# Compact pneumatic slide table, 30 mm stroke

**Who needs it**
- Machine builders fit it into pick-and-place, pressing and sorting stations.
- It moves a small tool straight out and back on compressed air, and carries the tool's weight itself.

**Performance**
- Stroke 30 mm, +1/0
- Piston force outward 200 N at 0.5 MPa, before friction
- Payload up to 30 N; speed up to 500 mm/s
- Absorbs 0.1 J at each end without outside dampers
- Pitching moment 8.4 N m in travel; tilt under it below 0.1°

**Limits**
- 110 long retracted, 70 wide, 42 high (mm); 750 g
- Air 0.15 to 0.7 MPa, filtered to 40 µm; proof 1.2 MPa
- −20 to 70 °C, shift work; seals replaceable

**Must fit (mm)**
- Base: two fixings on the centreline, 48 apart, the first 19 from the rear. M6 from below, or M5 screws from above with the slide assembled. 5 mm pins 48 apart, 24 toward the port side.
- Table top: four M5, 48 × 25; two 5 mm pins on the centreline, 48 apart
- Front: three M6, at 21 high and 18 either side, and at 31 high in the centre
- Rear: four M5, at 5 and 17 high, on the centreline and 25.5 toward the ports
- Two M5 air ports on one flank; two 4 mm round switches in the other
- Existing stroke adjusters: a 12 wide bracket on the body's port flank (M5 at 5 and 16.5 high), a 23 wide striker on the table (two M5, 10 apart), and a cushioned stop that strikes the table's rear, central and 30 high

**Volume and making**
- 3,000 a year
- Our shop mills, turns, grinds, cuts and bends sheet, welds, moulds plastics and assembles. Suppliers cover castings, forgings, profiles, springs, heat treatment, plating, seals, bearings and fasteners.

## Design

## What the numbers ask for

200 N at 0.5 MPa needs 400 mm² of piston. Speed and payload turn out to be separate limits, tied by the stop energy. The moving parts weigh about 0.32 kg. With 0.5 kg of tooling at 500 mm/s they bring ½ × 0.82 × 0.5² = 0.10 J. With the full 30 N (3.06 kg) the same energy allows √(2 × 0.1 / 3.38) = 0.24 m/s. The host's flow controls must hold that line.

The thrust also loads the guides. At 0.7 MPa, 281 N pushed in 9.5 mm above the base and resisted at the table top, 38 mm up, is 8.0 N m. That uses nearly all of the 8.4 N m.

## Keeping the centreline free

The base screws sit on the centreline and must be reachable from above. One 22.6 mm bore would give the force, but in the middle the screws would pierce it. Moved aside past the M6 threads, it would push some 16 mm off centre and yaw the table with 3 N m. Two 16 mm bores, 25 apart, give 402 mm² and leave a 9 mm wall between them. The M6 threads in that wall stay 1.5 mm from each bore.

A single central rail fails for the same reason. Two 9 mm rails, 30 apart, leave 21 mm clear.

## Rails carry, rods only push

The rods could be the guides. Extended, about 40 mm of rod stands ahead of its bearing. Two 8 mm rods sharing 8.4 N m tilt by 4,200 × 40 / (200,000 × 201) = 0.0042 rad, or 0.24°. Even 10 mm rods reach 0.1° before any bearing clearance, and thicker ones eat the return force.

So a bought miniature ball guide carries the table, with one long carriage per rail. Its usual static pitch rating is about 18 N m per carriage, over four times the load for the pair. The carriages sit toward the table's rear, so they stay on the 80 mm rails at full stroke with almost 2 mm to spare.

Rods fixed rigidly to the table would fight the rails over parallelism. Each rod ends instead in a steel spool whose neck sits in an open fork of the end plate, with 0.4 mm of play to each side and 0.2 mm endwise.

## Fitting it into 38 mm of height

The rails stand at 23 mm, the guides add 10 and the table top 5. The rail screws stand over the bores, so their flat-bottomed holes stop 1.1 mm above them. An M3 × 6 enters by 3 mm, one diameter. I estimate stripping at 3.5 kN against 1.7 kN of preload at 1 N m.

Ordinary M3 heads, 3 mm high, would leave 2 mm of table to clamp. Extra-low heads leave 3.4 mm. At 8.4 N m each loaded carriage screw sees 4,200 / 16 / 2 = 131 N, far below its preload.

## Air to both bores from one flank

Each port continues as a 3.3 mm drilling through the near bore and the wall into the far bore. Drilling from the other flank would need plugs and cut into the switch side. The 3.3 mm hole has 8.6 mm² against 4.9 mm² in an M5 fitting's 2.5 mm bore, so the fitting governs. At 500 mm/s air passes it at about 402 × 500 / 4.9 = 41,000 mm/s, or 41 m/s, far below the speed of sound.

A straight front drilling would cut 0.15 mm into the front base thread. Leaning it 4° to the rear leaves 1.8 mm of wall. The pistons go in from the rear, so the rear drilling opens into ramped scallops that keep its edges off the seals. The seals never reach the front drilling.

## Pistons, rods and the switch magnet

Each rod steps down to a 6 mm spigot that carries a brass magnet seat and a brass piston. The spigot's end is riveted over, which takes less length than a nut, and an anaerobic compound seals it. One ring magnet serves both switches. The rod beside it is stainless 304, so that it doesn't draw off the field; the other is C45, hard chromed.

## Stopping 0.1 J softly

A polyurethane (TPU) pad, 10 mm across and 2 thick, stops the return against the body. With a modulus of 40 MPa its stiffness is 79 × 40 / 2 = 1.57 kN/mm. Setting ½kx² equal to 0.1 J plus 211 N of air force times x gives 0.52 mm and 0.8 kN. Two TPU rings in the front covers stop the extension at about the same force. A metal stop would give far less and peak far higher.

The pad tries to lever the end plate off about its top edge: (800 × 23 − 211 × 28) / (2 × 6.5) = 0.96 kN per M4 screw, against 3.5 kN of preload at 2.8 N m. Two 3 mm pins locate the plate.

For the outside adjuster, a hardened C45 anvil sits flush in the table's rear, since the aluminium would dent.

## How each family is made

Body and table are lengths of aluminium extrusion, 6061-T6 and 6063-T6. At 3,000 a year that is over 260 m of each profile, and the die forms the bores, switch grooves and rail channels. A die casting would need draft along 87 mm bores. The cost is constant sections, with all else milled. The body is honed and hard anodised.

The end plate is milled from 6061-T6 bar, front and then rear. Covers, rods, pistons, magnet seats, spools and anvil are turned with their critical diameters in one chucking. The TPU stops are injection moulded; the pad's barb is soft enough to strip from the tool.

Guides, seals, O-rings, magnet, retaining rings, pins and screws are bought. There are no cables or hoses inside; the host brings its tubes to the two ports.

## Assembly and service

1. Rivet the piston sets and push them in from the rear.
2. Fit the front and rear covers, each held by a retaining ring.
3. Screw on the spools at 3 N m.
4. Screw down the rails, running the carriages back to reach the front screws.
5. Join end plate and table, lower them so that the forks drop over the spools, and fit eight screws from above.

All screws get thread locker. To change seals, lift off the table, remove the spools and take out the rings.

## Check against the brief

- **Size:** met; 99 × 62 × 38 mm retracted, of 110 × 70 × 42.
- **Mass:** met; the pieces sum to about 640 g of the 750 allowed, above my opening estimate of 560 g.
- **Stroke:** met at nominal sizes; 30.1 mm between stops, and up to half a millimetre more at 0.7 MPa from end play and squash. At 0.15 MPa little of that extra is left, so the effect of part tolerances is to be added up before release, then tested; if it passes 0.1 mm, the stops must move apart.
- **Force:** met; 201 N before friction. Delivering 201 N at the plate takes about 0.54 MPa.
- **Speed and payload:** not met together; ½ × 3.38 × 0.5² = 0.42 J against 0.1 J. Each alone hangs on the stop test. The buyer is still to say whether 0.24 m/s will do at 30 N; if not, outside dampers are needed: the shock absorbers sold apart take up to 0.2 J, which allows 0.34 m/s, and 0.5 m/s needs ones for at least 0.42 J.
- **Stop energy:** to be tested; it rests on an assumed modulus.
- **Moment:** met statically by the guide rating and the screws; life in shift work is to be worked out from the guide's dynamic rating. Full thrust above the table top needs less than 0.7 MPa.
- **Tilt:** to be tested against the 0.1°, once it has been worked out from the guide's play and stiffness.
- **Pressure:** the thinnest wall, 1.1 mm under the rail screw holes, sees about 1.2 × 8 / 1.1 = 9 MPa of hoop stress. Proof and running at 0.15 MPa are to be tested. Whether 40 µm filtering suits the seals is a question for their maker.
- **Temperature and shift work:** to be tested, above all the TPU and nitrile at −20 °C.
- **Interfaces and seal changes:** met; drawn at the brief's sizes and places, and every seal comes out as above.

Weak spots:
- The rear tool threads are 5 mm deep over the carriages, so tool screws may enter only 4.5 mm; whether the buyer's tools allow that is still to be asked.
- No rail screw longer than M3 × 6 may be fitted.
- Only 0.4 mm of skin lies under the retaining-ring grooves, outside the pressure seals.
- The gap between end plate and body closes to 2 mm and needs the host's guard, which the buyer has yet to confirm.
- Nothing holds an upright table when the air is off. The slide has no lock of its own, so the instructions in its box allow upright mounting only where the host has one that holds the table and its payload, 3 + 30 = 33 N, anywhere in the stroke without air.

design.py (build123d, millimetres) builds the pieces and their assembly, and ends with product, the parts list, where each made piece names the folder of its shop programs.

FILE: design.py
"""Twin-rail pneumatic slide table, 16 mm bore, 30 mm stroke."""

import math

from build123d import *

# x runs from the body's rear face to the end plate, the ports face -y, and heights count from the base.

# Shop sizes
PITCH = {3: 0.5, 4: 0.7, 5: 0.8, 6: 1.0}  # ISO 261 coarse threads
DRILL_POINT = 140
EDGE = 0.3  # broken edges and the mouths of holes
RUN_OUT = 1.5  # drilled depth under a blind thread
CAP_HEADS = {3: (5.5, 2.5), 4: (7, 3)}  # ISO 4762: head and key
REAM_STOCK, REAM_RUN_OUT = 0.2, 0.6
SLIP, PRESS = 0.02, 0.02  # a pin's hole, over or under its size, when finished
ANODISE = 0.01  # what the clear coat of table and end plate takes from a hole

# The axis
STROKE, STROKE_PLUS = 30, 0.1  # under pressure, end play and the squash of the stops add 0.5: the middle of 30 +1/0
EXTENDED = 28
WIDTH = 62
HEIGHT = 38
PRESSURE, TOP_PRESSURE, PROOF_PRESSURE = 0.5, 0.7, 1.2  # MPa
SPEED, LOAD = 500, 30  # mm/s, N: two separate limits, which STOP_ENERGY ties together
STOP_ENERGY = 0.1  # J, the most that may meet a stop: 500 mm/s with 0.5 kg on the table, 240 mm/s with the full load
STOP_FORCE = 800  # N, the peak at that energy and 0.7 MPa; the pad gives 0.5 of its 2, the bumpers 0.8 of their 1.5
PITCH_MOMENT = 8.4  # N m in travel; four times as much is allowed at the stops

# Body
BODY_L = 87
BODY_H = 23.7
BODY_CORNER = 0.4
BORE_D, BORE_Y, BORE_Z = 16, 12.5, 9.5
MOUTH_D = 17  # takes a DIN 472 ring
REAR_MOUTH_L = 3.8
FRONT_MOUTH_L = 7  # ends before the front rail screws
BORE_LEAD_ANGLE = 30  # one cone from mouth to bore leads the seals in and seats the cover
REAR_RING_LAND, RING_GROOVE_D, RING_GROOVE_W = 1.5, 17.8, 1.1  # DIN 472, 17 x 1
FRONT_RING_LAND = 2.5  # clear of the bushes when the pad is squashed
RELIEF_Y, RELIEF_W, RELIEF_DEPTH = 12, 12, 0.2  # two reliefs along the base
SWITCH_D, SWITCH_SLIT, SWITCH_INSET, SWITCH_PITCH = 4.4, 3.2, 3.5, 6  # grooves for 4 mm round switches
SWITCH_LEAD = 0.5
RAIL_SEAT_W, RAIL_SEAT_DEPTH = 10, 0.7  # the inner wall is the rail's datum
PORT_M, PORT_DEPTH, PORT_X, PORT_PITCH = 5, 5.5, 12, 50.5  # M5 x 0.8 air ports
FITTING_BORE = 2.5  # the passage of an M5 fitting
AIR_D = 3.3  # from each port's floor through both bores; no finer drill reaches the far one
AIR_LEAN = 4  # the front drilling leans to the rear, and passes the base thread with 1.8 of wall
SCALLOP_D, SCALLOP_DEPTH, SCALLOP_W, SCALLOP_ANGLE = 14, 0.6, 3.8, 20  # sink the rear drilling's edges below the piston seal
BASE_M, BASE_DEPTH, BASE_X, HOLE_PITCH = 6, 10, 19, 48
BASE_CBORE_D, BASE_CBORE_DEPTH = 10.5, 7  # for ISO 4762 M5 screws from above
DOWEL_D, DOWEL_DEPTH, DOWEL_SLOT_L = 5, 4, 6  # a slip fit on ISO 8734 pins, 5 m6
BASE_DRILL_D = 5.1  # takes the M6 tap, and passes an M5 screw
BASE_DOWEL_Y = -24
REAR_M, REAR_DEPTH, REAR_YS, REAR_ZS = 5, 7, (0, -25.5), (5, 17)
BRACKET_X, BRACKET_W, BRACKET_DEPTH, BRACKET_ZS = 78, 12, 1, (5, 16.5)  # seat of the stroke adjuster
STOPPER_M, BRACKET_THREAD = 5, 6
DIMPLE_D = 1.2
BRACKET_DIMPLE = (74.5, 10.8)

# Miniature ball guides, size 9 with the long carriage
RAIL_Y, RAIL_X, RAIL_L, RAIL_W, RAIL_H = 15, 5.5, 80, 9, 6.5
RAIL_HOLE_X = 17
RAIL_PITCH, RAIL_HOLES = 20, 4  # the guide's standard pitch
RAIL_HOLE_D, RAIL_CBORE_D, RAIL_CBORE_DEPTH = 3.5, 6, 3.5
RACE_Z, RACE_D, WIRE_SLOT_W, WIRE_SLOT_DEPTH = 4.4, 1.8, 0.5, 1.2
GUIDE_M, GUIDE_H, GUIDE_PLAY = 3, 10, 0.04
RAIL_SCREW_L = 6  # one diameter in 6061-T6, all that the bore below allows: it strips at 3.5 kN and is set to 1.7
CARRIAGE_SCREW_L = 6  # clamps 3.4 of the table, and has five pitches in the carriage's hardened steel
LOW_HEAD_D, LOW_HEAD_KEY = 5.5, 2  # the carriage screws are extra-low head cap screws
LOW_HEAD_H, LOW_HEAD_SOCKET = 1.5, 1.3  # leaves more than one diameter of grip in the table's 5 thick top
RAIL_THREAD, RAIL_DRILL = 3.75, 4.5  # flat-bottomed, 1.1 over the bores
CARRIAGE_W, CARRIAGE_L, CARRIAGE_LIFT, CARRIAGE_GAP = 20, 29.9, 2, 0.3
CARRIAGE_HOLES, CARRIAGE_THREAD = (16, 15), 3  # MGN9H
CARRIAGE_RELIEF_W, CARRIAGE_RELIEF_DEPTH = 10.5, 0.3  # between its two mounting lands
CAP_L, CAP_INSET, GREASE_D = 4, 0.2, 1.2  # ball return caps
WIPER_L = 1

# Table
TABLE_L, TABLE_X, TABLE_GAP = 88, 1, 0.5  # TABLE_X: its rear face when retracted
TABLE_BEVEL = (2, 2.5)
BAND_W, BAND_DEPTH = 15, 0.5
CHANNEL_IN, CHANNEL_OUT, CHANNEL_Z, CHANNEL_R = 9.5, 23, 30.3, 1.5
RIB_Y, RIB_Z = 5.5, 25.2
ANVIL_D, ANVIL_Z = 8, 30  # a hardened stud, flush in the rib, for the retraction adjuster to strike
ANVIL_HEAD_L, ANVIL_SHANK_D, ANVIL_SHANK_L, ANVIL_PLAY = 3, 5, 6, 0.1
CARRIAGE_X = 32.5
POCKET_L, POCKET_IN, POCKET_OUT, POCKET_R = 48, 4.95, 25.5, 3.5  # the rib locates the carriages
CARRIAGE_CLEAR_D, CARRIAGE_CBORE_D = 3.4, 6
CARRIAGE_CBORE_DEPTH = 1.6  # the heads lie 0.1 under the top
TOP_M, TOP_X, TOP_Y = 5, 29, 12.5  # 5 deep at the rear, where the carriages lie 5.3 down: tool screws enter 4.5
ACCESS_D = 9.2  # over the base holes when retracted
RIB_WINDOW_W = 6  # opens the rear access hole into both pockets; the rib's walls end 1.5 thick
STRIKER_X, STRIKER_W, STRIKER_DEPTH = 28, 23, 0.5  # seat of the stroke adjuster's striker
STRIKER_PITCH, STRIKER_Z, STRIKER_DIMPLE_Z = 10, 30, 32.5

# End plate
PLATE_T, PLATE_Z0, PLATE_Z1, PLATE_BEVEL = 10, 1.5, 37.5, 1.5
PLATE_SCREW_M, PLATE_SCREW_L, PLATE_SCREW_Y, PLATE_SCREW_Z = 4, 16, 25.5, 31  # at the middle of the joint's height; a stop pries each with 1 kN
PLATE_CLEAR_D, PLATE_CBORE_D, PLATE_CBORE_DEPTH, PLATE_SCREW_THREAD = 4.5, 8, 4.5, 12
PIN_D, PIN_L, PIN_DEPTH, PIN_Y, PIN_Z = 3, 10, 6, 17, 34  # two ISO 2338 pins, pressed into the table, locate the plate
TOOL_M, TOOL_HOLES = 6, ((-18, 21), (0, 31), (18, 21))
FORK_W, FORK_RECESS_W, FORK_RECESS_DEPTH, FORK_LEAD = 10, 17, 4.5, 0.5  # open toward the base
PAD_Z, PAD_HOLE_D, PAD_CBORE_D, PAD_WEB = 14.5, 5, 7, 3

# Floating bushes
BUSH_D, BUSH_REAR_L = 16, 3
BUSH_NECK_D, BUSH_FRONT_L, BUSH_END_PLAY = 9.2, 4, 0.2
BUSH_HOLE_D, BUSH_SINK_D = 5.3, 11.4  # for ISO 10642 M5
BUSH_SOCKET_L = 2  # centres the bush on the rod
ROD_M, ROD_SCREW_L, ROD_SCREW_HEAD_D, ROD_SCREW_KEY, ROD_THREAD = 5, 20, 11.2, 3, 11

# Rods and pistons
ROD_SIZE, ROD_PLAY = 8, 0.08  # leaves room for the chrome and the anodising
ROD_FLATS, ROD_FLAT_L, ROD_RAMP_ANGLE = 7, 5, 30  # for a thin 7 mm spanner; the rod seal is fitted over their ramps
ROD_LEAD, ROD_MOUTH = 0.25, 0.1  # the seal's lead-in and the thread's mouth leave 20 mm2 for the bush: 150 MPa when screwed on
SPIGOT_SIZE, SPIGOT_PLAY = 6, 0.02
RIVET_D, RIVET_PROUD = 7.6, 0.4  # the spigot's end, spread into the piston
PISTON_D, PISTON_L, PISTON_GROOVE_D, PISTON_GROOVE_W = 15.9, 5.5, 11, 2.65
SEAT_D, SEAT_FLANGE_L, SEAT_SOCKET_L = 14.5, 3.5, 2  # air from the front drilling passes round this flange
SEAT_HUB_D, SEAT_HUB_L = 8.9, 4.1  # the magnet is bonded on, and the riveting doesn't load it
MAGNET_D, MAGNET_BORE, MAGNET_L = 15, 9, 4

# Covers
COVER_D, COVER_FLANGE_D, COVER_END_PLAY = 15.9, 16.7, 0.15  # the bore alone centres a cover; its flange is clear of the mouth
COVER_LEAD = 0.5
REAR_COVER_L, FRONT_COVER_L = 6.5, 19.5
O_RING_BORE, O_RING_CORD, O_GROOVE_D, O_GROOVE_W = 13.5, 1.5, 13.6, 2
REAR_O_RING, FRONT_O_RING = 2.5, 5  # from each cover's inner end
SEAL_GROOVE_D, SEAL_GROOVE_W, SEAL_LIP_D, SEAL_LIP_L = 12, 4.5, 9.6, 3
RECESS_D, RECESS_L, CATCH_D, CATCH_W = 12, 2.5, 13, 1.3  # holds the bumper

# Seals, rings and bumpers
SEAL_SQUEEZE, ROD_SEAL_L, ROD_SEAL_CUP, WIPER_LIP_L = 0.25, 4.2, 1.8, 1
PISTON_SEAL_BORE, PISTON_SEAL_D, PISTON_SEAL_W = 10.8, 16.6, 2
RING_T, RING_BACK, RING_TIP, RING_LUG_D, RING_EYE_D, RING_GAP = 1, 2.1, 1.3, 3.4, 1.7, 80
RING_TURN = 25  # the gap's lean toward the ports
BUMPER_BORE, BUMPER_PROUD, BUMPER_PLAY = 8.6, 1.5, 0.1
PAD_D, PAD_BARB_D, PAD_BARB_LAND, PAD_BARB_L, PAD_TIP_D, PAD_PLAY = 10, 6, 0.5, 2.5, 4, 0.1

# Sizes that follow
SIDES = (1, -1)  # switch side, port side
TRAVEL = STROKE + STROKE_PLUS
TABLE_Z = BODY_H + TABLE_GAP
RAIL_Z = BODY_H - RAIL_SEAT_DEPTH
POCKET_Z = RAIL_Z + GUIDE_H
BAND_Z = HEIGHT - BAND_DEPTH
RAIL_SEAT_Y = RAIL_Y - RAIL_W / 2 + RAIL_SEAT_W / 2
PORT_XS = (PORT_X, PORT_X + PORT_PITCH)
PORT_FLOOR = PORT_DEPTH + RUN_OUT
AIR_ENTRY_X = PORT_XS[1] + PORT_FLOOR / 2 * math.tan(math.radians(AIR_LEAN))  # it crosses the port's axis at half depth
SCALLOPS = ((-BORE_Y, -1), (-BORE_Y, 1), (BORE_Y, -1))  # the bore, and the side on which the drilling enters it
SCALLOP_OUT = (BORE_D - SCALLOP_D) / 2 + SCALLOP_DEPTH
SCALLOP_RAMP = SCALLOP_OUT / math.tan(math.radians(SCALLOP_ANGLE))
SCALLOP_PATH = [(PORT_X + way * (SCALLOP_W / 2 + run), out) for way, run, out in ((-1, SCALLOP_RAMP, 0), (-1, 0, SCALLOP_OUT), (1, 0, SCALLOP_OUT), (1, SCALLOP_RAMP, 0))]
BASE_XS = (BASE_X, BASE_X + HOLE_PITCH)
TOP_XS = (TOP_X, TOP_X + HOLE_PITCH)
ACCESS_XS = tuple(x - TABLE_X for x in BASE_XS)
STRIKER_XS = (STRIKER_X - STRIKER_PITCH / 2, STRIKER_X + STRIKER_PITCH / 2)
RAIL_XS = tuple(RAIL_HOLE_X + k * RAIL_PITCH for k in range(RAIL_HOLES))
RAIL_SCREWS = [(x, s * RAIL_Y) for s in SIDES for x in RAIL_XS]
CARRIAGE_SCREWS = [(CARRIAGE_X + i * CARRIAGE_HOLES[0] / 2, s * RAIL_Y + j * CARRIAGE_HOLES[1] / 2) for s in SIDES for j in SIDES for i in SIDES]
BORE_LEAD_L = (MOUTH_D - BORE_D) / 2 / math.tan(math.radians(BORE_LEAD_ANGLE))
COVER_CONE_L = (COVER_FLANGE_D - COVER_D) / 2 / math.tan(math.radians(BORE_LEAD_ANGLE))
COVER_SINK = (MOUTH_D - COVER_FLANGE_D) / 2 / math.tan(math.radians(BORE_LEAD_ANGLE))
REAR_INSET = REAR_RING_LAND + RING_GROOVE_W
FRONT_INSET = FRONT_RING_LAND + RING_GROOVE_W
REAR_FLANGE_L = REAR_MOUTH_L + COVER_SINK - REAR_INSET - COVER_END_PLAY
FRONT_FLANGE_L = FRONT_MOUTH_L + COVER_SINK - FRONT_INSET - COVER_END_PLAY
FRONT_COVER_X = BODY_L - FRONT_INSET - FRONT_COVER_L
SEAL_GROOVE_Z = FRONT_COVER_L - SEAL_LIP_L - SEAL_GROOVE_W
BUSH_NECK_L = PLATE_T - FORK_RECESS_DEPTH + BUSH_END_PLAY
BUSH_L = BUSH_REAR_L + BUSH_NECK_L + BUSH_FRONT_L
PAD_T = TABLE_X + TABLE_L - BODY_L
SEAT_L = SEAT_FLANGE_L + SEAT_HUB_L
ROD_D = ROD_SIZE - ROD_PLAY
SPIGOT_D = SPIGOT_SIZE - SPIGOT_PLAY
SPIGOT_L = SEAT_L - SEAT_SOCKET_L + PISTON_L
TABLE_AT = TABLE_X + EXTENDED
PLATE_AT = TABLE_AT + TABLE_L
BUSH_AT = PLATE_AT - BUSH_REAR_L - BUSH_END_PLAY / 2
SEAT_FACE_AT = FRONT_COVER_X - BUMPER_PROUD - TRAVEL + EXTENDED
SHOULDER_AT = SEAT_FACE_AT - SEAT_SOCKET_L
PISTON_AT = SEAT_FACE_AT - SEAT_L - PISTON_L
ROD_L = BUSH_AT + BUSH_SOCKET_L - SHOULDER_AT
ROD_LEAD_L = ROD_LEAD / math.tan(math.radians(ROD_RAMP_ANGLE))
BASE_DOWEL_FIT = SLIP  # plugged while the body is hard anodised
TOP_DOWEL_FIT = PLATE_PIN_FIT = SLIP + ANODISE
TABLE_PIN_FIT = ANODISE - PRESS
PLATE_PIN_DEPTH = PIN_L - PIN_DEPTH + 0.5
ANVIL_HOLE_L = ANVIL_SHANK_L + 0.5
PUSH_AREA = 2 * math.pi / 4 * BORE_D**2

UP = (Align.CENTER, Align.CENTER, Align.MIN)
DOWN = (Align.CENTER, Align.CENTER, Align.MAX)


def point_length(d):
    return d / 2 / math.tan(math.radians(DRILL_POINT / 2))


def sunk_hole(d, depth, mouth=EDGE):
    CounterSinkHole(d / 2, d / 2 + mouth, depth, counter_sink_angle=90)


def drilled_hole(d, depth):
    Cylinder(d / 2, depth, align=DOWN, mode=Mode.SUBTRACT)
    with Locations((0, 0, -depth)):
        Cone(0, d / 2, point_length(d), align=DOWN, mode=Mode.SUBTRACT)


def tapped_hole(m, depth, mouth=EDGE):
    drilled_hole(m - PITCH[m], depth + RUN_OUT)
    sunk_hole(m, depth, mouth)


def reamed_hole(d, fit, depth):
    drilled_hole(d - REAM_STOCK, depth + REAM_RUN_OUT)
    sunk_hole(d + fit, depth)


def cover_flange(top, length):
    """From top downward, ending in the cone that faces the bore's lead-in."""
    with Locations((0, 0, top - length)):
        Cylinder(COVER_FLANGE_D / 2, length, align=UP)
        Cone(COVER_D / 2, COVER_FLANGE_D / 2, COVER_CONE_L, align=DOWN)


def dimple():
    Cone(0, DIMPLE_D / 2, DIMPLE_D / 2, align=DOWN, mode=Mode.SUBTRACT)


def ring_cut(inner_d, outer_d, z, width):
    """A groove round the z axis, from z upward."""
    with BuildSketch(Plane.XY.offset(z), mode=Mode.PRIVATE) as groove:
        Circle(outer_d / 2)
        Circle(inner_d / 2, mode=Mode.SUBTRACT)
    extrude(groove.sketch, width, mode=Mode.SUBTRACT)


def rim(part, d, z):
    """The round edge of that diameter at that height."""
    return [e for e in part.edges().filter_by(GeomType.CIRCLE) if abs(e.radius - d / 2) < 1e-3 and abs(e.arc_center.Z - z) < 1e-3]


def end_edges(part):
    ends = part.faces().sort_by(Axis.X)
    return ends[0].edges() + ends[-1].edges()


def port_flank(x, z, depth=0):
    return Plane((x, depth - WIDTH / 2, z), z_dir=(0, -1, 0))


def outline(z0, z1, top, bottom=0):
    """Corners (y, z) of a full-width section with bevelled top corners, counter-clockwise."""
    w = WIDTH / 2
    half = ([(w - bottom, z0)] if bottom else []) + [(w, z0 + bottom), (w, z1 - top[1]), (w - top[0], z1)]
    return half + [(-y, z) for y, z in reversed(half)]


BODY_OUTLINE = outline(0, BODY_H, (BODY_CORNER, BODY_CORNER), BODY_CORNER)
TABLE_OUTLINE = outline(TABLE_Z, HEIGHT, TABLE_BEVEL)
PLATE_OUTLINE = outline(PLATE_Z0, PLATE_Z1, (PLATE_BEVEL, PLATE_BEVEL))


def body_grooves():
    """What the extrusion die leaves out of the body: switch grooves and base reliefs."""
    with BuildSketch() as grooves:
        with Locations(*[(WIDTH / 2, BORE_Z + s * SWITCH_PITCH / 2) for s in SIDES]):
            with Locations((-SWITCH_INSET, 0)):
                Circle(SWITCH_D / 2)
            Rectangle(2 * SWITCH_INSET, SWITCH_SLIT)
            RegularPolygon(SWITCH_SLIT / 2 + SWITCH_LEAD, 4)
        with Locations(*[(s * RELIEF_Y, 0) for s in SIDES]):
            Rectangle(RELIEF_W, 2 * RELIEF_DEPTH)
    return grooves.sketch


def table_grooves():
    """What the extrusion die leaves out of the table: rail channels and the top band."""
    with BuildSketch() as grooves:
        half = [(CHANNEL_OUT, TABLE_Z - 1), (CHANNEL_OUT, CHANNEL_Z), (CHANNEL_IN, CHANNEL_Z), (RIB_Y, RIB_Z)]
        Polygon(*half, *[(-y, z) for y, z in reversed(half)], align=None)
        fillet([v for v in grooves.vertices().group_by(Axis.Y)[-1] if abs(v.X) > RAIL_Y], CHANNEL_R)
        with Locations((0, HEIGHT)):
            Trapezoid(BAND_W + 2 * BAND_DEPTH, 2 * BAND_DEPTH, 45, rotation=180)
    return grooves.sketch


def make_body():
    with BuildPart() as body:
        with BuildSketch(Plane.YZ):
            Polygon(*BODY_OUTLINE, align=None)
        extrude(amount=BODY_L)
        chamfer(end_edges(body), EDGE)
        extrude(Plane.YZ * body_grooves(), BODY_L, dir=(1, 0, 0), mode=Mode.SUBTRACT)

        # Two bores, each end with a mouth, a lead-in and a ring groove
        for x, way, mouth, land in ((0, -1, REAR_MOUTH_L, REAR_RING_LAND), (BODY_L, 1, FRONT_MOUTH_L, FRONT_RING_LAND)):
            with Locations(*[Plane((x, s * BORE_Y, BORE_Z), z_dir=(way, 0, 0)) for s in SIDES]):
                Hole(BORE_D / 2, BODY_L / 2)
                sunk_hole(MOUTH_D, mouth)
                with Locations((0, 0, -mouth)):
                    Cone(BORE_D / 2, MOUTH_D / 2, BORE_LEAD_L, align=DOWN, mode=Mode.SUBTRACT)
                with Locations((0, 0, -land)):
                    Cylinder(RING_GROOVE_D / 2, RING_GROOVE_W, align=DOWN, mode=Mode.SUBTRACT)

        # The pistons go in from the rear: a scallop with two ramps at each opening of the rear drilling
        for y, side in SCALLOPS:
            with BuildSketch(*[Plane((x, y + side * out, BORE_Z), x_dir=(0, 0, 1), z_dir=(1, 0, 0)) for x, out in SCALLOP_PATH]):
                Circle(SCALLOP_D / 2)
            loft(ruled=True, mode=Mode.SUBTRACT)

        # Top: rail seats, rail threads, counterbores of the base holes
        with Locations(*[(BODY_L / 2, s * RAIL_SEAT_Y, RAIL_Z) for s in SIDES]):
            Box(BODY_L, RAIL_SEAT_W, RAIL_SEAT_DEPTH, align=UP, mode=Mode.SUBTRACT)
        with Locations(*[(x, y, RAIL_Z) for x, y in RAIL_SCREWS]):
            Hole((GUIDE_M - PITCH[GUIDE_M]) / 2, RAIL_DRILL)
            Hole(GUIDE_M / 2, RAIL_THREAD)
        with Locations(*[(x, 0, BODY_H) for x in BASE_XS]):
            sunk_hole(BASE_CBORE_D, BASE_CBORE_DEPTH)
            Hole(BASE_DRILL_D / 2, BODY_H)

        # Base: mounting threads, dowel hole and dowel slot
        with Locations(*[Plane((x, 0, 0), z_dir=(0, 0, -1)) for x in BASE_XS]):
            sunk_hole(BASE_M, BASE_DEPTH)
        with Locations(Plane((BASE_XS[1], BASE_DOWEL_Y, 0), z_dir=(0, 0, -1))):
            reamed_hole(DOWEL_D, BASE_DOWEL_FIT, DOWEL_DEPTH)
        with BuildSketch():
            with Locations((BASE_XS[0], BASE_DOWEL_Y)):
                SlotOverall(DOWEL_SLOT_L, DOWEL_D + BASE_DOWEL_FIT)
        extrude(amount=DOWEL_DEPTH, mode=Mode.SUBTRACT)

        # Rear face: four mounting threads
        with Locations(*[Plane((0, y, z), z_dir=(-1, 0, 0)) for y in REAR_YS for z in REAR_ZS]):
            tapped_hole(REAR_M, REAR_DEPTH)

        # Port flank: ports with their drillings, and the adjuster's seat
        with Locations(*[port_flank(x, BORE_Z) for x in PORT_XS]):
            tapped_hole(PORT_M, PORT_DEPTH)
        with Locations(port_flank(PORT_X, BORE_Z), port_flank(AIR_ENTRY_X, BORE_Z).rotated((0, 0, AIR_LEAN))):
            Hole(AIR_D / 2, WIDTH / 2 + BORE_Y)
        with Locations((BRACKET_X, -WIDTH / 2, 0)):
            Box(BRACKET_W, 2 * BRACKET_DEPTH, BODY_H, align=UP, mode=Mode.SUBTRACT)
        with Locations(*[port_flank(BRACKET_X, z, BRACKET_DEPTH) for z in BRACKET_ZS]):
            tapped_hole(STOPPER_M, BRACKET_THREAD)
        with Locations(port_flank(*BRACKET_DIMPLE, BRACKET_DEPTH)):
            dimple()
    return body.part


def make_table():
    with BuildPart() as table:
        with BuildSketch(Plane.YZ):
            Polygon(*TABLE_OUTLINE, align=None)
        extrude(amount=TABLE_L)
        chamfer(end_edges(table), EDGE)
        extrude(Plane.YZ * table_grooves(), TABLE_L, dir=(1, 0, 0), mode=Mode.SUBTRACT)

        # Underside: a pocket for each carriage
        with BuildSketch(Plane.XY.offset(POCKET_Z)):
            with Locations(*[(CARRIAGE_X, s * (POCKET_IN + POCKET_OUT) / 2) for s in SIDES]):
                RectangleRounded(POCKET_L, POCKET_OUT - POCKET_IN, POCKET_R)
        extrude(amount=TABLE_Z - POCKET_Z, mode=Mode.SUBTRACT)

        # A window through the rib, where the rear access hole takes nearly all of its width
        with Locations((ACCESS_XS[0], 0, POCKET_Z)):
            Box(RIB_WINDOW_W, 2 * RAIL_Y, POCKET_Z - TABLE_Z, align=DOWN, mode=Mode.SUBTRACT)

        # Top: carriage screws, tool threads, access holes, dowel hole and dowel slot
        with Locations(*[(x, y, HEIGHT) for x, y in CARRIAGE_SCREWS]):
            Hole(CARRIAGE_CLEAR_D / 2, HEIGHT - POCKET_Z)
            sunk_hole(CARRIAGE_CBORE_D, CARRIAGE_CBORE_DEPTH, EDGE / 2)
        with Locations(*[(x, s * TOP_Y, HEIGHT) for x in TOP_XS for s in SIDES]):
            sunk_hole(TOP_M, HEIGHT - TABLE_Z)
        with Locations(*[(x, 0, BAND_Z) for x in ACCESS_XS]):
            sunk_hole(ACCESS_D, HEIGHT - TABLE_Z)
        with Locations((TOP_XS[1], 0, BAND_Z)):
            reamed_hole(DOWEL_D, TOP_DOWEL_FIT, DOWEL_DEPTH)
        with BuildSketch(Plane.XY.offset(BAND_Z)):
            with Locations((TOP_XS[0], 0)):
                SlotOverall(DOWEL_SLOT_L, DOWEL_D + TOP_DOWEL_FIT)
        extrude(amount=-DOWEL_DEPTH, mode=Mode.SUBTRACT)

        # Ends: the anvil's seat in the rib, and the end plate's pins and threads
        with Locations(Plane((0, 0, ANVIL_Z), z_dir=(-1, 0, 0))):
            sunk_hole(ANVIL_D, ANVIL_HEAD_L, EDGE / 2)
            with Locations((0, 0, -ANVIL_HEAD_L)):
                drilled_hole(ANVIL_SHANK_D, ANVIL_HOLE_L)
                sunk_hole(ANVIL_SHANK_D, ANVIL_HOLE_L)
        with Locations(*[Plane((TABLE_L, s * PIN_Y, PIN_Z), z_dir=(1, 0, 0)) for s in SIDES]):
            reamed_hole(PIN_D, TABLE_PIN_FIT, PIN_DEPTH)
        with Locations(*[Plane((TABLE_L, s * PLATE_SCREW_Y, PLATE_SCREW_Z), z_dir=(1, 0, 0)) for s in SIDES]):
            tapped_hole(PLATE_SCREW_M, PLATE_SCREW_THREAD)

        # Port flank: the striker's seat
        with Locations((STRIKER_X, -WIDTH / 2, TABLE_Z)):
            Box(STRIKER_W, 2 * STRIKER_DEPTH, HEIGHT - TABLE_Z, align=UP, mode=Mode.SUBTRACT)
        with Locations(*[port_flank(x, STRIKER_Z, STRIKER_DEPTH) for x in STRIKER_XS]):
            sunk_hole(STOPPER_M, WIDTH / 2 - POCKET_OUT)
        with Locations(port_flank(STRIKER_X, STRIKER_DIMPLE_Z, STRIKER_DEPTH)):
            dimple()
    return table.part


def make_end_plate():
    with BuildPart() as plate:
        with BuildSketch(Plane.YZ):
            Polygon(*PLATE_OUTLINE, align=None)
        extrude(amount=PLATE_T)
        chamfer(end_edges(plate), EDGE)
        front = Plane.YZ.offset(PLATE_T)

        # Two stepped forks drop over the floating bushes
        for width, depth in ((FORK_W, PLATE_T), (FORK_RECESS_W, FORK_RECESS_DEPTH)):
            with BuildSketch(front):
                with Locations(*[(s * BORE_Y, PLATE_Z0) for s in SIDES]):
                    SlotCenterToCenter(2 * (BORE_Z - PLATE_Z0), width, rotation=90)
                    RegularPolygon(width / 2 + FORK_LEAD, 4)
            extrude(amount=-depth, mode=Mode.SUBTRACT)

        with Locations(front):
            with Locations(*[(s * PLATE_SCREW_Y, PLATE_SCREW_Z) for s in SIDES]):
                Hole(PLATE_CLEAR_D / 2, PLATE_T)
                sunk_hole(PLATE_CBORE_D, PLATE_CBORE_DEPTH)
            with Locations(*TOOL_HOLES):
                sunk_hole(TOOL_M, PLATE_T)
            with Locations((0, PAD_Z)):
                Hole(PAD_HOLE_D / 2, PLATE_T)
                sunk_hole(PAD_CBORE_D, PLATE_T - PAD_WEB)
        with Locations(Plane((0, 0, PAD_Z), z_dir=(-1, 0, 0))):
            sunk_hole(PAD_HOLE_D, PAD_WEB)
        with Locations(*[Plane((0, s * PIN_Y, PIN_Z), z_dir=(-1, 0, 0)) for s in SIDES]):
            reamed_hole(PIN_D, PLATE_PIN_FIT, PLATE_PIN_DEPTH)
    return plate.part


def make_anvil():
    """z = 0 is the end of its shank, which is bonded into the table; blows go through the seat of its head."""
    with BuildPart() as anvil:
        Cylinder((ANVIL_SHANK_D - ANVIL_PLAY) / 2, ANVIL_SHANK_L, align=UP)
        with Locations((0, 0, ANVIL_SHANK_L)):
            Cylinder((ANVIL_D - ANVIL_PLAY) / 2, ANVIL_HEAD_L, align=UP)
        chamfer(rim(anvil, ANVIL_SHANK_D - ANVIL_PLAY, 0) + rim(anvil, ANVIL_D - ANVIL_PLAY, ANVIL_SHANK_L + ANVIL_HEAD_L), EDGE)
    return anvil.part


def make_front_cover():
    """z = 0 is its inner end. The rod runs in its bore."""
    with BuildPart() as cover:
        Cylinder(COVER_D / 2, FRONT_COVER_L, align=UP)
        cover_flange(FRONT_COVER_L, FRONT_FLANGE_L)
        with Locations((0, 0, FRONT_COVER_L)):
            Hole(ROD_SIZE / 2, FRONT_COVER_L)
            sunk_hole(SEAL_LIP_D, SEAL_LIP_L)
        ring_cut(O_GROOVE_D, COVER_FLANGE_D, FRONT_O_RING - O_GROOVE_W / 2, O_GROOVE_W)
        with Locations((0, 0, SEAL_GROOVE_Z)):
            Cylinder(SEAL_GROOVE_D / 2, SEAL_GROOVE_W, align=UP, mode=Mode.SUBTRACT)
        with Locations(Plane.XY.rotated((180, 0, 0))):
            sunk_hole(RECESS_D, RECESS_L)
        with Locations((0, 0, RECESS_L)):
            Cylinder(CATCH_D / 2, CATCH_W, align=DOWN, mode=Mode.SUBTRACT)
        chamfer(rim(cover, COVER_D, 0), COVER_LEAD)
        chamfer(rim(cover, COVER_FLANGE_D, FRONT_COVER_L) + rim(cover, ROD_SIZE, RECESS_L), EDGE)
    return cover.part


def make_rear_cover():
    """z = 0 is its inner end."""
    with BuildPart() as cover:
        Cylinder(COVER_D / 2, REAR_COVER_L, align=UP)
        cover_flange(REAR_COVER_L, REAR_FLANGE_L)
        ring_cut(O_GROOVE_D, COVER_FLANGE_D, REAR_O_RING - O_GROOVE_W / 2, O_GROOVE_W)
        chamfer(rim(cover, COVER_D, 0), COVER_LEAD)
        chamfer(rim(cover, COVER_FLANGE_D, REAR_COVER_L), EDGE)
    return cover.part


def make_rod(spigot_l=None):
    """z = 0 is the piston's shoulder. With spigot_l: the blank, before its end is riveted."""
    with BuildPart() as rod:
        Cylinder(ROD_D / 2, ROD_L - ROD_LEAD_L, align=UP)
        with Locations((0, 0, ROD_L)):
            Cone(ROD_D / 2, ROD_D / 2 - ROD_LEAD, ROD_LEAD_L, align=DOWN)
        chamfer(rim(rod, ROD_D, 0), EDGE)
        Cylinder(SPIGOT_D / 2, spigot_l or SPIGOT_L, align=DOWN)
        if spigot_l:
            chamfer(rim(rod, SPIGOT_D, -spigot_l), EDGE)
        else:
            with Locations((0, 0, -SPIGOT_L)):
                Cone(RIVET_D / 2, SPIGOT_D / 2, (RIVET_D - SPIGOT_D) / 2, align=UP)
                Cylinder(RIVET_D / 2, RIVET_PROUD, align=DOWN)
        with Locations((0, 0, ROD_L)):
            tapped_hole(ROD_M, ROD_THREAD, ROD_MOUTH)
        with BuildSketch(Plane.XZ):
            ramp = (ROD_SIZE - ROD_FLATS) / 2 / math.tan(math.radians(ROD_RAMP_ANGLE))
            Polygon((ROD_FLATS / 2, ROD_L), (ROD_FLATS / 2, ROD_L - ROD_FLAT_L), (ROD_SIZE / 2, ROD_L - ROD_FLAT_L - ramp), (ROD_SIZE / 2, ROD_L), align=None)
            mirror(about=Plane.YZ)
        extrude(amount=ROD_SIZE / 2, both=True, mode=Mode.SUBTRACT)
    return rod.part


def make_piston():
    """z = 0 is its rear face, with the countersink for the rod's riveted end."""
    with BuildPart() as piston:
        Cylinder(PISTON_D / 2, PISTON_L, align=UP)
        chamfer(piston.edges().filter_by(GeomType.CIRCLE), EDGE)
        ring_cut(PISTON_GROOVE_D, BORE_D, (PISTON_L - PISTON_GROOVE_W) / 2, PISTON_GROOVE_W)
        with Locations(Plane.XY.rotated((180, 0, 0))):
            sunk_hole(SPIGOT_SIZE, PISTON_L, (RIVET_D - SPIGOT_SIZE) / 2)
        chamfer(rim(piston, SPIGOT_SIZE, PISTON_L), EDGE)
    return piston.part


def make_magnet_seat():
    """z = 0 bears on the piston; the flange meets the bumper."""
    with BuildPart() as seat:
        Cylinder(SEAT_HUB_D / 2, SEAT_L, align=UP)
        with Locations((0, 0, SEAT_L)):
            Cylinder(SEAT_D / 2, SEAT_FLANGE_L, align=DOWN)
            Hole(SPIGOT_SIZE / 2, SEAT_L)
            sunk_hole(ROD_SIZE, SEAT_SOCKET_L)
        chamfer(rim(seat, SEAT_HUB_D, 0) + rim(seat, SEAT_D, SEAT_HUB_L) + rim(seat, SEAT_D, SEAT_L), EDGE)
    return seat.part


def make_floating_bush():
    """z = 0 is its rear face; the rod's end bears on the floor of the socket there."""
    with BuildPart() as bush:
        Cylinder(BUSH_D / 2, BUSH_L, align=UP)
        ring_cut(BUSH_NECK_D, BUSH_D, BUSH_REAR_L, BUSH_NECK_L)
        chamfer([e for e in bush.edges().filter_by(GeomType.CIRCLE) if e.radius > BUSH_NECK_D / 2 + EDGE], EDGE)
        with Locations((0, 0, BUSH_L)):
            sunk_hole(BUSH_HOLE_D, BUSH_L, (BUSH_SINK_D - BUSH_HOLE_D) / 2)
        with Locations(Plane.XY.rotated((180, 0, 0))):
            sunk_hole(ROD_SIZE, BUSH_SOCKET_L)
    return bush.part


def make_bumper():
    """z = 0 is the face that the magnet seat meets; its lip snaps into the front cover."""
    with BuildPart() as bumper:
        Cylinder((RECESS_D - BUMPER_PLAY) / 2, BUMPER_PROUD + RECESS_L, align=UP)
        with Locations((0, 0, BUMPER_PROUD + RECESS_L)):
            Cylinder((CATCH_D - BUMPER_PLAY) / 2, CATCH_W - BUMPER_PLAY, align=DOWN)
        chamfer(rim(bumper, CATCH_D - BUMPER_PLAY, BUMPER_PROUD + RECESS_L), COVER_LEAD)
        Hole(BUMPER_BORE / 2)
    return bumper.part


def make_pad():
    """z = 0 bears on the end plate; its barb snaps through the plate's web."""
    with BuildPart() as pad:
        Cylinder(PAD_D / 2, PAD_T, align=DOWN)
        chamfer(rim(pad, PAD_D, -PAD_T), EDGE)
        Cylinder((PAD_HOLE_D - PAD_PLAY) / 2, PAD_WEB + PAD_PLAY, align=UP)
        with Locations((0, 0, PAD_WEB + PAD_PLAY)):
            Cylinder(PAD_BARB_D / 2, PAD_BARB_LAND, align=UP)
        with Locations((0, 0, PAD_WEB + PAD_PLAY + PAD_BARB_LAND)):
            Cone(PAD_BARB_D / 2, PAD_TIP_D / 2, PAD_BARB_L - PAD_BARB_LAND, align=UP)
    return pad.part


def make_rail():
    with BuildPart() as rail:
        with BuildSketch(Plane.YZ) as section:
            Rectangle(RAIL_W, RAIL_H, align=(Align.CENTER, Align.MIN))
            chamfer(section.vertices(), EDGE)
            with Locations(*[(s * RAIL_W / 2, RACE_Z) for s in SIDES]):
                Circle(RACE_D / 2, mode=Mode.SUBTRACT)
                Rectangle(2 * WIRE_SLOT_DEPTH, WIRE_SLOT_W, mode=Mode.SUBTRACT)
        extrude(amount=RAIL_L)
        with Locations(*[(x - RAIL_X, 0, RAIL_H) for x in RAIL_XS]):
            CounterBoreHole(RAIL_HOLE_D / 2, RAIL_CBORE_D / 2, RAIL_CBORE_DEPTH)
    return rail.part


def saddle(inset, gap):
    with BuildSketch() as section:
        with Locations((0, CARRIAGE_LIFT)):
            Rectangle(CARRIAGE_W - 2 * inset, GUIDE_H - CARRIAGE_LIFT - inset, align=(Align.CENTER, Align.MIN))
        chamfer(section.vertices().group_by(Axis.Y)[-1], EDGE)
        Rectangle(RAIL_W + 2 * gap, 2 * (RAIL_H + gap), mode=Mode.SUBTRACT)
        with Locations(*[(s * RAIL_W / 2, RACE_Z) for s in SIDES]):
            Circle(RACE_D / 2 - GUIDE_PLAY)
    return Plane.YZ * section.sketch


def make_carriage():
    with BuildPart() as carriage:
        extrude(saddle(0, CARRIAGE_GAP), CARRIAGE_L / 2, both=True)
        with Locations((0, 0, GUIDE_H)):
            Box(CARRIAGE_L, CARRIAGE_RELIEF_W, CARRIAGE_RELIEF_DEPTH, align=DOWN, mode=Mode.SUBTRACT)
            with GridLocations(*CARRIAGE_HOLES, 2, 2):
                Hole(GUIDE_M / 2, CARRIAGE_THREAD)
    return carriage.part


def end_piece(length, gap):
    with BuildPart() as piece:
        extrude(saddle(CAP_INSET, gap), length, dir=(1, 0, 0))
        with Locations(Plane.YZ.offset(length)):
            with Locations((0, (RAIL_H + GUIDE_H) / 2)):
                Hole(GREASE_D / 2, length)
    return piece.part


def make_return_cap():
    return end_piece(CAP_L, CARRIAGE_GAP)


def make_wiper():
    return end_piece(WIPER_L, GUIDE_PLAY)


def make_magnet():
    with BuildPart() as magnet:
        Cylinder(MAGNET_D / 2, MAGNET_L, align=UP)
        Hole(MAGNET_BORE / 2)
        chamfer(magnet.edges().filter_by(GeomType.CIRCLE), EDGE / 2)
    return magnet.part


def make_o_ring():
    with BuildPart() as ring:
        Torus((O_RING_BORE + O_RING_CORD) / 2, O_RING_CORD / 2)
    return ring.part


def make_piston_seal():
    """Double-acting, with a waist between its two beads."""
    inner, outer = PISTON_SEAL_BORE / 2, PISTON_SEAL_D / 2
    with BuildPart() as seal:
        with BuildSketch(Plane.XZ):
            with Locations((inner + PISTON_SEAL_W / 2, 0), (outer - PISTON_SEAL_W / 2, 0)):
                Circle(PISTON_SEAL_W / 2)
        revolve(axis=Axis.Z)
    return seal.part


def make_rod_seal():
    """A U-cup, open toward the air at z = 0, with a wiper lip."""
    inner, outer = ROD_SIZE / 2, SEAL_GROOVE_D / 2
    lip = 3 * SEAL_SQUEEZE
    with BuildPart() as seal:
        with BuildSketch(Plane.XZ):
            Polygon(
                (inner - SEAL_SQUEEZE, 0), (inner - SEAL_SQUEEZE + lip, 0), (inner + lip, ROD_SEAL_CUP),
                (outer - lip, ROD_SEAL_CUP), (outer + SEAL_SQUEEZE - lip, 0), (outer + SEAL_SQUEEZE, 0),
                (outer, ROD_SEAL_CUP), (outer, ROD_SEAL_L), (inner + lip, ROD_SEAL_L),
                (inner + SEAL_SQUEEZE, ROD_SEAL_L + WIPER_LIP_L), (inner - SEAL_SQUEEZE, ROD_SEAL_L + WIPER_LIP_L),
                (inner, ROD_SEAL_L), (inner, ROD_SEAL_CUP), align=None)
        revolve(axis=Axis.Z)
    return seal.part


def make_retaining_ring():
    """DIN 472 as it sits in its groove, with the gap toward +x."""
    outer = RING_GROOVE_D / 2
    with BuildPart() as ring:
        with BuildSketch():
            Circle(outer)
            with Locations(((RING_BACK - RING_TIP) / 2, 0)):
                Circle(outer - (RING_BACK + RING_TIP) / 2, mode=Mode.SUBTRACT)
            reach = RING_GROOVE_D * math.tan(math.radians(RING_GAP / 2))
            Polygon((0, 0), (RING_GROOVE_D, -reach), (RING_GROOVE_D, reach), align=None, mode=Mode.SUBTRACT)
            with PolarLocations(MOUTH_D / 2 - RING_LUG_D / 2, 2, -RING_GAP / 2, 2 * RING_GAP):
                Circle(RING_LUG_D / 2)
                Circle(RING_EYE_D / 2, mode=Mode.SUBTRACT)
        extrude(amount=RING_T)
    return ring.part


def make_cap_screw(m, length):
    """ISO 4762"""
    head_d, key = CAP_HEADS[m]
    with BuildPart() as screw:
        Cylinder(head_d / 2, m, align=UP)
        Cylinder(m / 2, length, align=DOWN)
        chamfer(rim(screw, head_d, m) + rim(screw, m, -length), m / 10)
        with BuildSketch(Plane.XY.offset(m)):
            RegularPolygon(key / 2, 6, major_radius=False)
        extrude(amount=-0.55 * m, mode=Mode.SUBTRACT)
    return screw.part


def make_carriage_screw():
    """Socket cap screw with an extra-low head."""
    with BuildPart() as screw:
        Cylinder(LOW_HEAD_D / 2, LOW_HEAD_H, align=UP)
        Cylinder(GUIDE_M / 2, CARRIAGE_SCREW_L, align=DOWN)
        chamfer(rim(screw, LOW_HEAD_D, LOW_HEAD_H) + rim(screw, GUIDE_M, -CARRIAGE_SCREW_L), EDGE)
        with BuildSketch(Plane.XY.offset(LOW_HEAD_H)):
            RegularPolygon(LOW_HEAD_KEY / 2, 6, major_radius=False)
        extrude(amount=-LOW_HEAD_SOCKET, mode=Mode.SUBTRACT)
    return screw.part


def make_plate_pin():
    """ISO 2338"""
    with BuildPart() as pin:
        Cylinder(PIN_D / 2, PIN_L, align=UP)
        chamfer(pin.edges().filter_by(GeomType.CIRCLE), EDGE)
    return pin.part


def make_rod_screw():
    """ISO 10642"""
    with BuildPart() as screw:
        Cone(ROD_M / 2, ROD_SCREW_HEAD_D / 2, (ROD_SCREW_HEAD_D - ROD_M) / 2, align=DOWN)
        Cylinder(ROD_M / 2, ROD_SCREW_L, align=DOWN)
        chamfer(rim(screw, ROD_M, -ROD_SCREW_L), ROD_M / 10)
        with BuildSketch():
            RegularPolygon(ROD_SCREW_KEY / 2, 6, major_radius=False)
        extrude(amount=-0.44 * ROD_M, mode=Mode.SUBTRACT)
    return screw.part


def in_bore(x, side, way=1):
    """On a bore's axis, with the piece's z along way * x and its x upward."""
    return Plane((x, side * BORE_Y, BORE_Z), x_dir=(0, 0, 1), z_dir=(way, 0, 0)).location


def on_rail(side, along=0, way=1):
    return Location((TABLE_AT + CARRIAGE_X + way * along, side * RAIL_Y, RAIL_Z), (0, 0, 90 - 90 * way))


def copies(piece, *numbers):
    return [f"{piece}-{n}" for n in numbers]

if __name__ == "__main__":
    rod, piston, seat, bush = make_rod(), make_piston(), make_magnet_seat(), make_floating_bush()
    front_cover, rear_cover, bumper, ring = make_front_cover(), make_rear_cover(), make_bumper(), make_retaining_ring()
    o_ring, piston_seal, rod_seal = make_o_ring(), make_piston_seal(), make_rod_seal()
    rail, carriage, cap, wiper = make_rail(), make_carriage(), make_return_cap(), make_wiper()
    rail_screw, carriage_screw = make_cap_screw(GUIDE_M, RAIL_SCREW_L), make_carriage_screw()
    plate_screw, plate_pin, rod_screw = make_cap_screw(PLATE_SCREW_M, PLATE_SCREW_L), make_plate_pin(), make_rod_screw()
    rear_cover_x = REAR_INSET + REAR_COVER_L

    assembly = Compound(children=[
        Location() * make_body(),  # Body-1
        *[in_bore(rear_cover_x, s, -1) * rear_cover for s in SIDES],  # Rear cover
        *[in_bore(FRONT_COVER_X, s) * front_cover for s in SIDES],  # Front cover
        *[in_bore(x, s) * o_ring for x in (rear_cover_x - REAR_O_RING, FRONT_COVER_X + FRONT_O_RING) for s in SIDES],  # O-ring
        *[in_bore(x, s) * Rot(Z=RING_TURN) * ring for x in (REAR_INSET - RING_T, BODY_L - FRONT_INSET) for s in SIDES],  # Retaining ring
        *[in_bore(FRONT_COVER_X + SEAL_GROOVE_Z + SEAL_GROOVE_W - ROD_SEAL_L, s) * rod_seal for s in SIDES],  # Rod seal
        *[in_bore(FRONT_COVER_X - BUMPER_PROUD, s) * bumper for s in SIDES],  # Bumper
        *[Location((RAIL_X, s * RAIL_Y, RAIL_Z)) * rail for s in SIDES],  # Rail
        *[Location((x, y, RAIL_Z + RAIL_H - RAIL_CBORE_DEPTH)) * rail_screw for x, y in RAIL_SCREWS],  # Rail screw
        in_bore(SHOULDER_AT, 1) * Rot(Z=90) * rod,  # Stainless rod-1
        in_bore(SHOULDER_AT, -1) * Rot(Z=90) * rod,  # Steel rod-1
        *[in_bore(SEAT_FACE_AT - SEAT_L, s) * seat for s in SIDES],  # Magnet seat
        in_bore(SEAT_FACE_AT - SEAT_FLANGE_L - MAGNET_L, 1) * make_magnet(),  # Magnet-1
        *[in_bore(PISTON_AT, s) * piston for s in SIDES],  # Piston
        *[in_bore(PISTON_AT + PISTON_L / 2, s) * piston_seal for s in SIDES],  # Piston seal
        *[in_bore(BUSH_AT, s) * bush for s in SIDES],  # Floating bush
        *[in_bore(BUSH_AT + BUSH_L - (BUSH_SINK_D - ROD_SCREW_HEAD_D) / 2, s) * rod_screw for s in SIDES],  # Rod screw
        *[on_rail(s) * carriage for s in SIDES],  # Carriage
        *[on_rail(s, CARRIAGE_L / 2, way) * cap for s in SIDES for way in SIDES],  # Return cap
        *[on_rail(s, CARRIAGE_L / 2 + CAP_L, way) * wiper for s in SIDES for way in SIDES],  # Wiper
        Location((TABLE_AT, 0, 0)) * make_table(),  # Table-1
        Location((TABLE_AT + ANVIL_HEAD_L + ANVIL_SHANK_L, 0, ANVIL_Z), (0, -90, 0)) * make_anvil(),  # Anvil-1
        *[Location((PLATE_AT - PIN_DEPTH, s * PIN_Y, PIN_Z), (0, 90, 0)) * plate_pin for s in SIDES],  # Plate pin
        *[Location((TABLE_AT + x, y, HEIGHT - CARRIAGE_CBORE_DEPTH)) * carriage_screw for x, y in CARRIAGE_SCREWS],  # Carriage screw
        Location((PLATE_AT, 0, 0)) * make_end_plate(),  # End plate-1
        *[Location((PLATE_AT + PLATE_T - PLATE_CBORE_DEPTH, s * PLATE_SCREW_Y, PLATE_SCREW_Z), (0, 90, 0)) * plate_screw for s in SIDES],  # Plate screw
        Location((PLATE_AT, 0, PAD_Z), (0, 90, 0)) * make_pad(),  # Pad-1
    ])

    GUIDE = "miniature ball slide, size 9, long carriage MGN9H on a rail 80 long"
    RODS = ("Stainless rod-1", "Steel rod-1")
    FORWARD, BACK, ABOVE = [1, 0, 0], [-1, 0, 0], [0, 0, 1]
    OUT, HOME = TRAVEL - EXTENDED, -EXTENDED
    TOOL_POINT = [TABLE_AT + sum(TOP_XS) / 2, 0, HEIGHT]

    def runner(n):
        return [f"Carriage-{n}", *copies("Return cap", 2 * n - 1, 2 * n), *copies("Wiper", 2 * n - 1, 2 * n)]

    def cylinder_steps(n):
        """Bore 1 lies beside the switch grooves and has the magnet. The piston goes in from the rear, and its seal never reaches the front drilling."""
        return [
            {"group": f"piston set {n}", "steps": [
                {"put": [RODS[n - 1]]},
                {"put": [f"Magnet seat-{n}"], "from": BACK, "travel": 20},
                *([{"put": ["Magnet-1"], "from": BACK, "travel": 20}] if n == 1 else []),
                {"put": [f"Piston-{n}"], "from": BACK, "travel": 15},
                {"put": [f"Piston seal-{n}"], "from": BACK, "travel": 15}]},
            {"put": [f"@piston set {n}"], "from": BACK, "travel": 125},
            {"group": f"front cover {n}", "steps": [
                {"put": [f"Front cover-{n}"]},
                {"put": [f"Rod seal-{n}"], "from": FORWARD, "travel": 15},
                {"put": [f"Bumper-{n}"], "from": BACK, "travel": 10},
                {"put": [f"O-ring-{n + 2}"], "from": BACK, "travel": 15}]},
            {"put": [f"@front cover {n}"], "from": FORWARD, "travel": 60},
            {"put": [f"Retaining ring-{n + 2}"], "from": FORWARD, "travel": 40},
            {"group": f"rear cover {n}", "steps": [
                {"put": [f"Rear cover-{n}"]},
                {"put": [f"O-ring-{n}"], "from": FORWARD, "travel": 10}]},
            {"put": [f"@rear cover {n}"], "from": BACK, "travel": 20},
            {"put": [f"Retaining ring-{n}"], "from": BACK, "travel": 15},
            {"put": [f"Floating bush-{n}"], "from": FORWARD, "travel": 15},
            {"put": [f"Rod screw-{n}"], "from": FORWARD, "travel": 25},
        ]

    def guide_steps(n):
        """The carriage stays on its rail, and is run back to reach the two front screws."""
        return [
            {"put": [f"Rail-{n}", *runner(n)], "from": ABOVE, "travel": 20},
            {"put": copies("Rail screw", 4 * n - 3, 4 * n - 2), "from": ABOVE, "travel": 20},
            {"put": copies("Rail screw", 4 * n - 1, 4 * n), "from": ABOVE, "travel": 20, "aside": {c: [-STROKE, 0, 0] for c in runner(n)}},
        ]

    product = {
        "name": "Pneumatic slide table, twin rail, 16 x 30",
        "yearly": 3000,
        "pieces": {
            "Body": {"folder": "body", "material": "aluminium 6061-T6", "finish": "anodised aluminium"},
            "Table": {"folder": "table", "material": "aluminium 6063-T6", "finish": "anodised aluminium"},
            "End plate": {"folder": "end_plate", "material": "aluminium 6061-T6", "finish": "anodised aluminium"},
            "Front cover": {"folder": "front_cover", "material": "aluminium 6061-T6", "finish": "anodised aluminium"},
            "Rear cover": {"folder": "rear_cover", "material": "aluminium 6061-T6", "finish": "anodised aluminium"},
            "Stainless rod": {"folder": "stainless_rod", "material": "stainless steel 304", "finish": "stainless steel", "set": True},
            "Steel rod": {"folder": "steel_rod", "material": "steel C45", "finish": "chrome", "set": True},
            "Magnet seat": {"folder": "magnet_seat", "material": "brass C360", "finish": "brass"},
            "Piston": {"folder": "piston", "material": "brass C360", "finish": "brass"},
            "Floating bush": {"folder": "floating_bush", "material": "free-cutting steel 11SMnPb30", "finish": "nickel"},
            "Anvil": {"folder": "anvil", "material": "steel C45", "finish": "nickel"},
            "Bumper": {"folder": "bumper", "material": "TPU", "finish": "#d8c89a plastic"},
            "Pad": {"folder": "pad", "material": "TPU", "finish": "#d8c89a plastic"},
            "Rail": {"bought": GUIDE, "material": "hardened stainless steel", "finish": "stainless steel", "grams": 30},
            "Carriage": {"bought": GUIDE, "material": "hardened stainless steel", "finish": "stainless steel", "grams": 23, "threads": [
                {"male": False, "d": GUIDE_M, "pitch": PITCH[GUIDE_M], "from": [x, y, GUIDE_H], "to": [x, y, GUIDE_H - CARRIAGE_THREAD]}
                for x in (CARRIAGE_HOLES[0] / 2, -CARRIAGE_HOLES[0] / 2) for y in (CARRIAGE_HOLES[1] / 2, -CARRIAGE_HOLES[1] / 2)]},
            "Return cap": {"bought": GUIDE, "material": "acetal (POM)", "finish": "black plastic", "grams": 1.2},
            "Wiper": {"bought": GUIDE, "material": "rubber NBR", "finish": "black rubber", "grams": 0.3},
            "Magnet": {"bought": "ring magnet NdFeB 15 x 9 x 4, axial", "material": "neodymium", "finish": "nickel", "grams": 3.4},
            "Piston seal": {"bought": "pneumatic piston seal, double-acting, 16 x 11 x 2, NBR", "material": "rubber NBR", "finish": "black rubber", "grams": 0.25},
            "Rod seal": {"bought": "pneumatic rod seal with wiper 8 x 12 x 4.2, NBR", "material": "rubber NBR", "finish": "black rubber", "grams": 0.3},
            "O-ring": {"bought": f"ORING {O_RING_BORE}x{O_RING_CORD}", "material": "rubber NBR"},
            "Retaining ring": {"bought": "internal circlip DIN 472 17 x 1", "material": "spring steel", "finish": "nickel", "grams": 0.6, "flexible": True},
            "Rail screw": {"bought": f"ISO4762 M{GUIDE_M}x{RAIL_SCREW_L}", "finish": "nickel"},
            "Carriage screw": {"bought": f"extra-low head socket cap screw M{GUIDE_M}x{CARRIAGE_SCREW_L}, head {LOW_HEAD_D} x {LOW_HEAD_H}", "material": "alloy steel", "finish": "nickel", "grams": 0.5, "threads": [
                {"male": True, "d": GUIDE_M, "pitch": PITCH[GUIDE_M], "from": [0, 0, 0], "to": [0, 0, -CARRIAGE_SCREW_L]}]},
            "Plate screw": {"bought": f"ISO4762 M{PLATE_SCREW_M}x{PLATE_SCREW_L}", "finish": "nickel"},
            "Plate pin": {"bought": f"ISO2338 {PIN_D}x{PIN_L}"},
            "Rod screw": {"bought": f"ISO10642 M{ROD_M}x{ROD_SCREW_L}", "finish": "nickel"},
        },
        # Each rod floats in its fork, 0.4 sideways and 0.2 endwise; rods and table are listed as one body
        "bodies": {
            "cylinder": ["Body-1"],
            "table": [
                "Table-1", "Anvil-1", "End plate-1", "Pad-1", "Magnet-1", *RODS, *runner(1), *runner(2), *copies("Carriage screw", *range(1, 9)),
                *[c for p in ("Plate pin", "Plate screw", "Floating bush", "Rod screw", "Magnet seat", "Piston", "Piston seal") for c in copies(p, 1, 2)]],
        },
        # Torques: rail and carriage screws 1 N m, the guide's figure for aluminium; plate screws 2.8 N m; rod screws 3 N m.
        # Every screw is set with medium thread locker, which stands in no join
        "joins": [
            *[[RODS[n - 1], f"Piston-{n}", "stake"] for n in (1, 2)],
            *[[RODS[n - 1], f"Piston-{n}", "glue"] for n in (1, 2)],  # anaerobic compound: no air passes along the spigot
            ["Magnet-1", "Magnet seat-1", "glue"],  # the same compound, on the hub and against the flange
            ["Anvil-1", "Table-1", "glue"],
            *[[c, "Table-1", "press"] for c in copies("Plate pin", 1, 2)],
            *[[f"Bumper-{n}", f"Front cover-{n}", "snap"] for n in (1, 2)],
            *[[c, "Body-1", "snap"] for c in copies("Retaining ring", 1, 2, 3, 4)],
            ["Pad-1", "End plate-1", "snap"],
        ],
        "joints": [{"name": "stroke", "type": "slide", "on": "cylinder", "moves": "table", "at": [TABLE_AT + CARRIAGE_X, 0, RAIL_Z + RACE_Z], "axis": FORWARD, "range": [HOME, OUT]}],
        "stops": [
            *[{"joint": "stroke", "at": OUT, "between": [f"Magnet seat-{n}", f"Bumper-{n}"]} for n in (1, 2)],
            {"joint": "stroke", "at": HOME, "between": ["Pad-1", "Body-1"]},
        ],
        # Both pistons push 201 N at 0.5 MPa and 281 N at 0.7 MPa; on the rod side they pull 151 N and 211 N.
        # The host's meter-out valves hold the stop energy to 0.1 J; up to 0.2 J takes the shock absorbers, which are sold apart.
        "drives": [{"joint": "stroke", "by": ["Body-1", "Piston-1"], "rated": round(PUSH_AREA * PRESSURE), "peak": round(PUSH_AREA * TOP_PRESSURE), "speed": SPEED}],
        "tools": [{"on": "Table-1", "at": TOOL_POINT, "payload_kg": round(LOAD / 9.81, 2)}],
        "carries": [{"on": ["Table-1"], "newtons": LOAD}],
        # Supply: air at 0.15 to 0.7 MPa from the host's 5/2 valve; the rear port extends, the front port retracts.
        # Nothing is electric: switches for the two grooves are sold apart and sense the magnet, and the stop circuit is the host's.
        # The host also guards the gap between end plate and body, which closes to 2, and holds an upright table when the air is off.
        "cables": [],
        "order": [
            {"put": ["Body-1"]},
            *cylinder_steps(1), *cylinder_steps(2), *guide_steps(1), *guide_steps(2),
            {"group": "table", "steps": [
                {"put": ["Table-1"]},
                {"put": ["Anvil-1"], "from": BACK, "travel": 15},
                {"put": copies("Plate pin", 1, 2), "from": FORWARD, "travel": 15},
                {"put": ["End plate-1"], "from": FORWARD, "travel": 15},
                {"put": ["Pad-1"], "from": BACK, "travel": 12},
                {"put": copies("Plate screw", 1, 2), "from": FORWARD, "travel": 25}]},
            {"put": ["@table"], "from": ABOVE, "travel": 40},
            {"put": copies("Carriage screw", *range(1, 9)), "from": ABOVE, "travel": 15},
        ],
        "show": [
            {"move": {"stroke": HOME}, "seconds": 1.2},
            {"move": {"stroke": OUT}, "seconds": 1.2},
            {"move": {"stroke": HOME}, "seconds": 0.8},
            {"move": {"stroke": OUT}, "seconds": 0.8},
            {"move": {"stroke": HOME}, "seconds": 0.8},
            {"move": {"stroke": 0}, "seconds": 1.2},
        ],
        "stands": False,
        "mounted": ["Body-1"],
        "spec": {
            "size": [PLATE_AT + PLATE_T, WIDTH, HEIGHT],
            "grams": 560,
            "stop_joules": STOP_ENERGY,
            "mates": [["Body-1", "M5"], ["Body-1", "M6"], ["Table-1", "M5"], ["End plate-1", "M6"]],
            # 201 N is the pistons' force before friction: to deliver it at the plate takes about 0.54 MPa of the 0.7 allowed.
            "work": [{"drive": "stroke", "by": "fluid", "out": "stroke", "travel": STROKE, "newtons": round(PUSH_AREA * PRESSURE), "rated": round(PUSH_AREA * TOP_PRESSURE)}],
            "loads": [
                {"in": "Body-1", "bar": 10 * PROOF_PRESSURE},
                {"on": "Table-1", "newtons": round(1000 * PITCH_MOMENT / (TOP_XS[1] - CARRIAGE_X)), "way": [0, 0, -1], "at": [TABLE_AT + TOP_XS[1], TOP_Y, HEIGHT]},
                {"on": "End plate-1", "newtons": round(PUSH_AREA * TOP_PRESSURE), "way": BACK, "at": [PLATE_AT + PLATE_T, 0, TOOL_HOLES[0][1]]},
                {"on": "End plate-1", "newtons": STOP_FORCE, "way": FORWARD, "at": [PLATE_AT, 0, PAD_Z]},
            ],
            # Each port feeds a closed chamber; "out" lies in that chamber's far bore
            "flows": [
                {"of": "air", "bar": 10 * TOP_PRESSURE, "in": [x, 1 - WIDTH / 2, BORE_Z], "out": [x, BORE_Y + (RECESS_D + BORE_D) / 4, BORE_Z], "bore": FITTING_BORE}
                for x in PORT_XS],
        },
    }
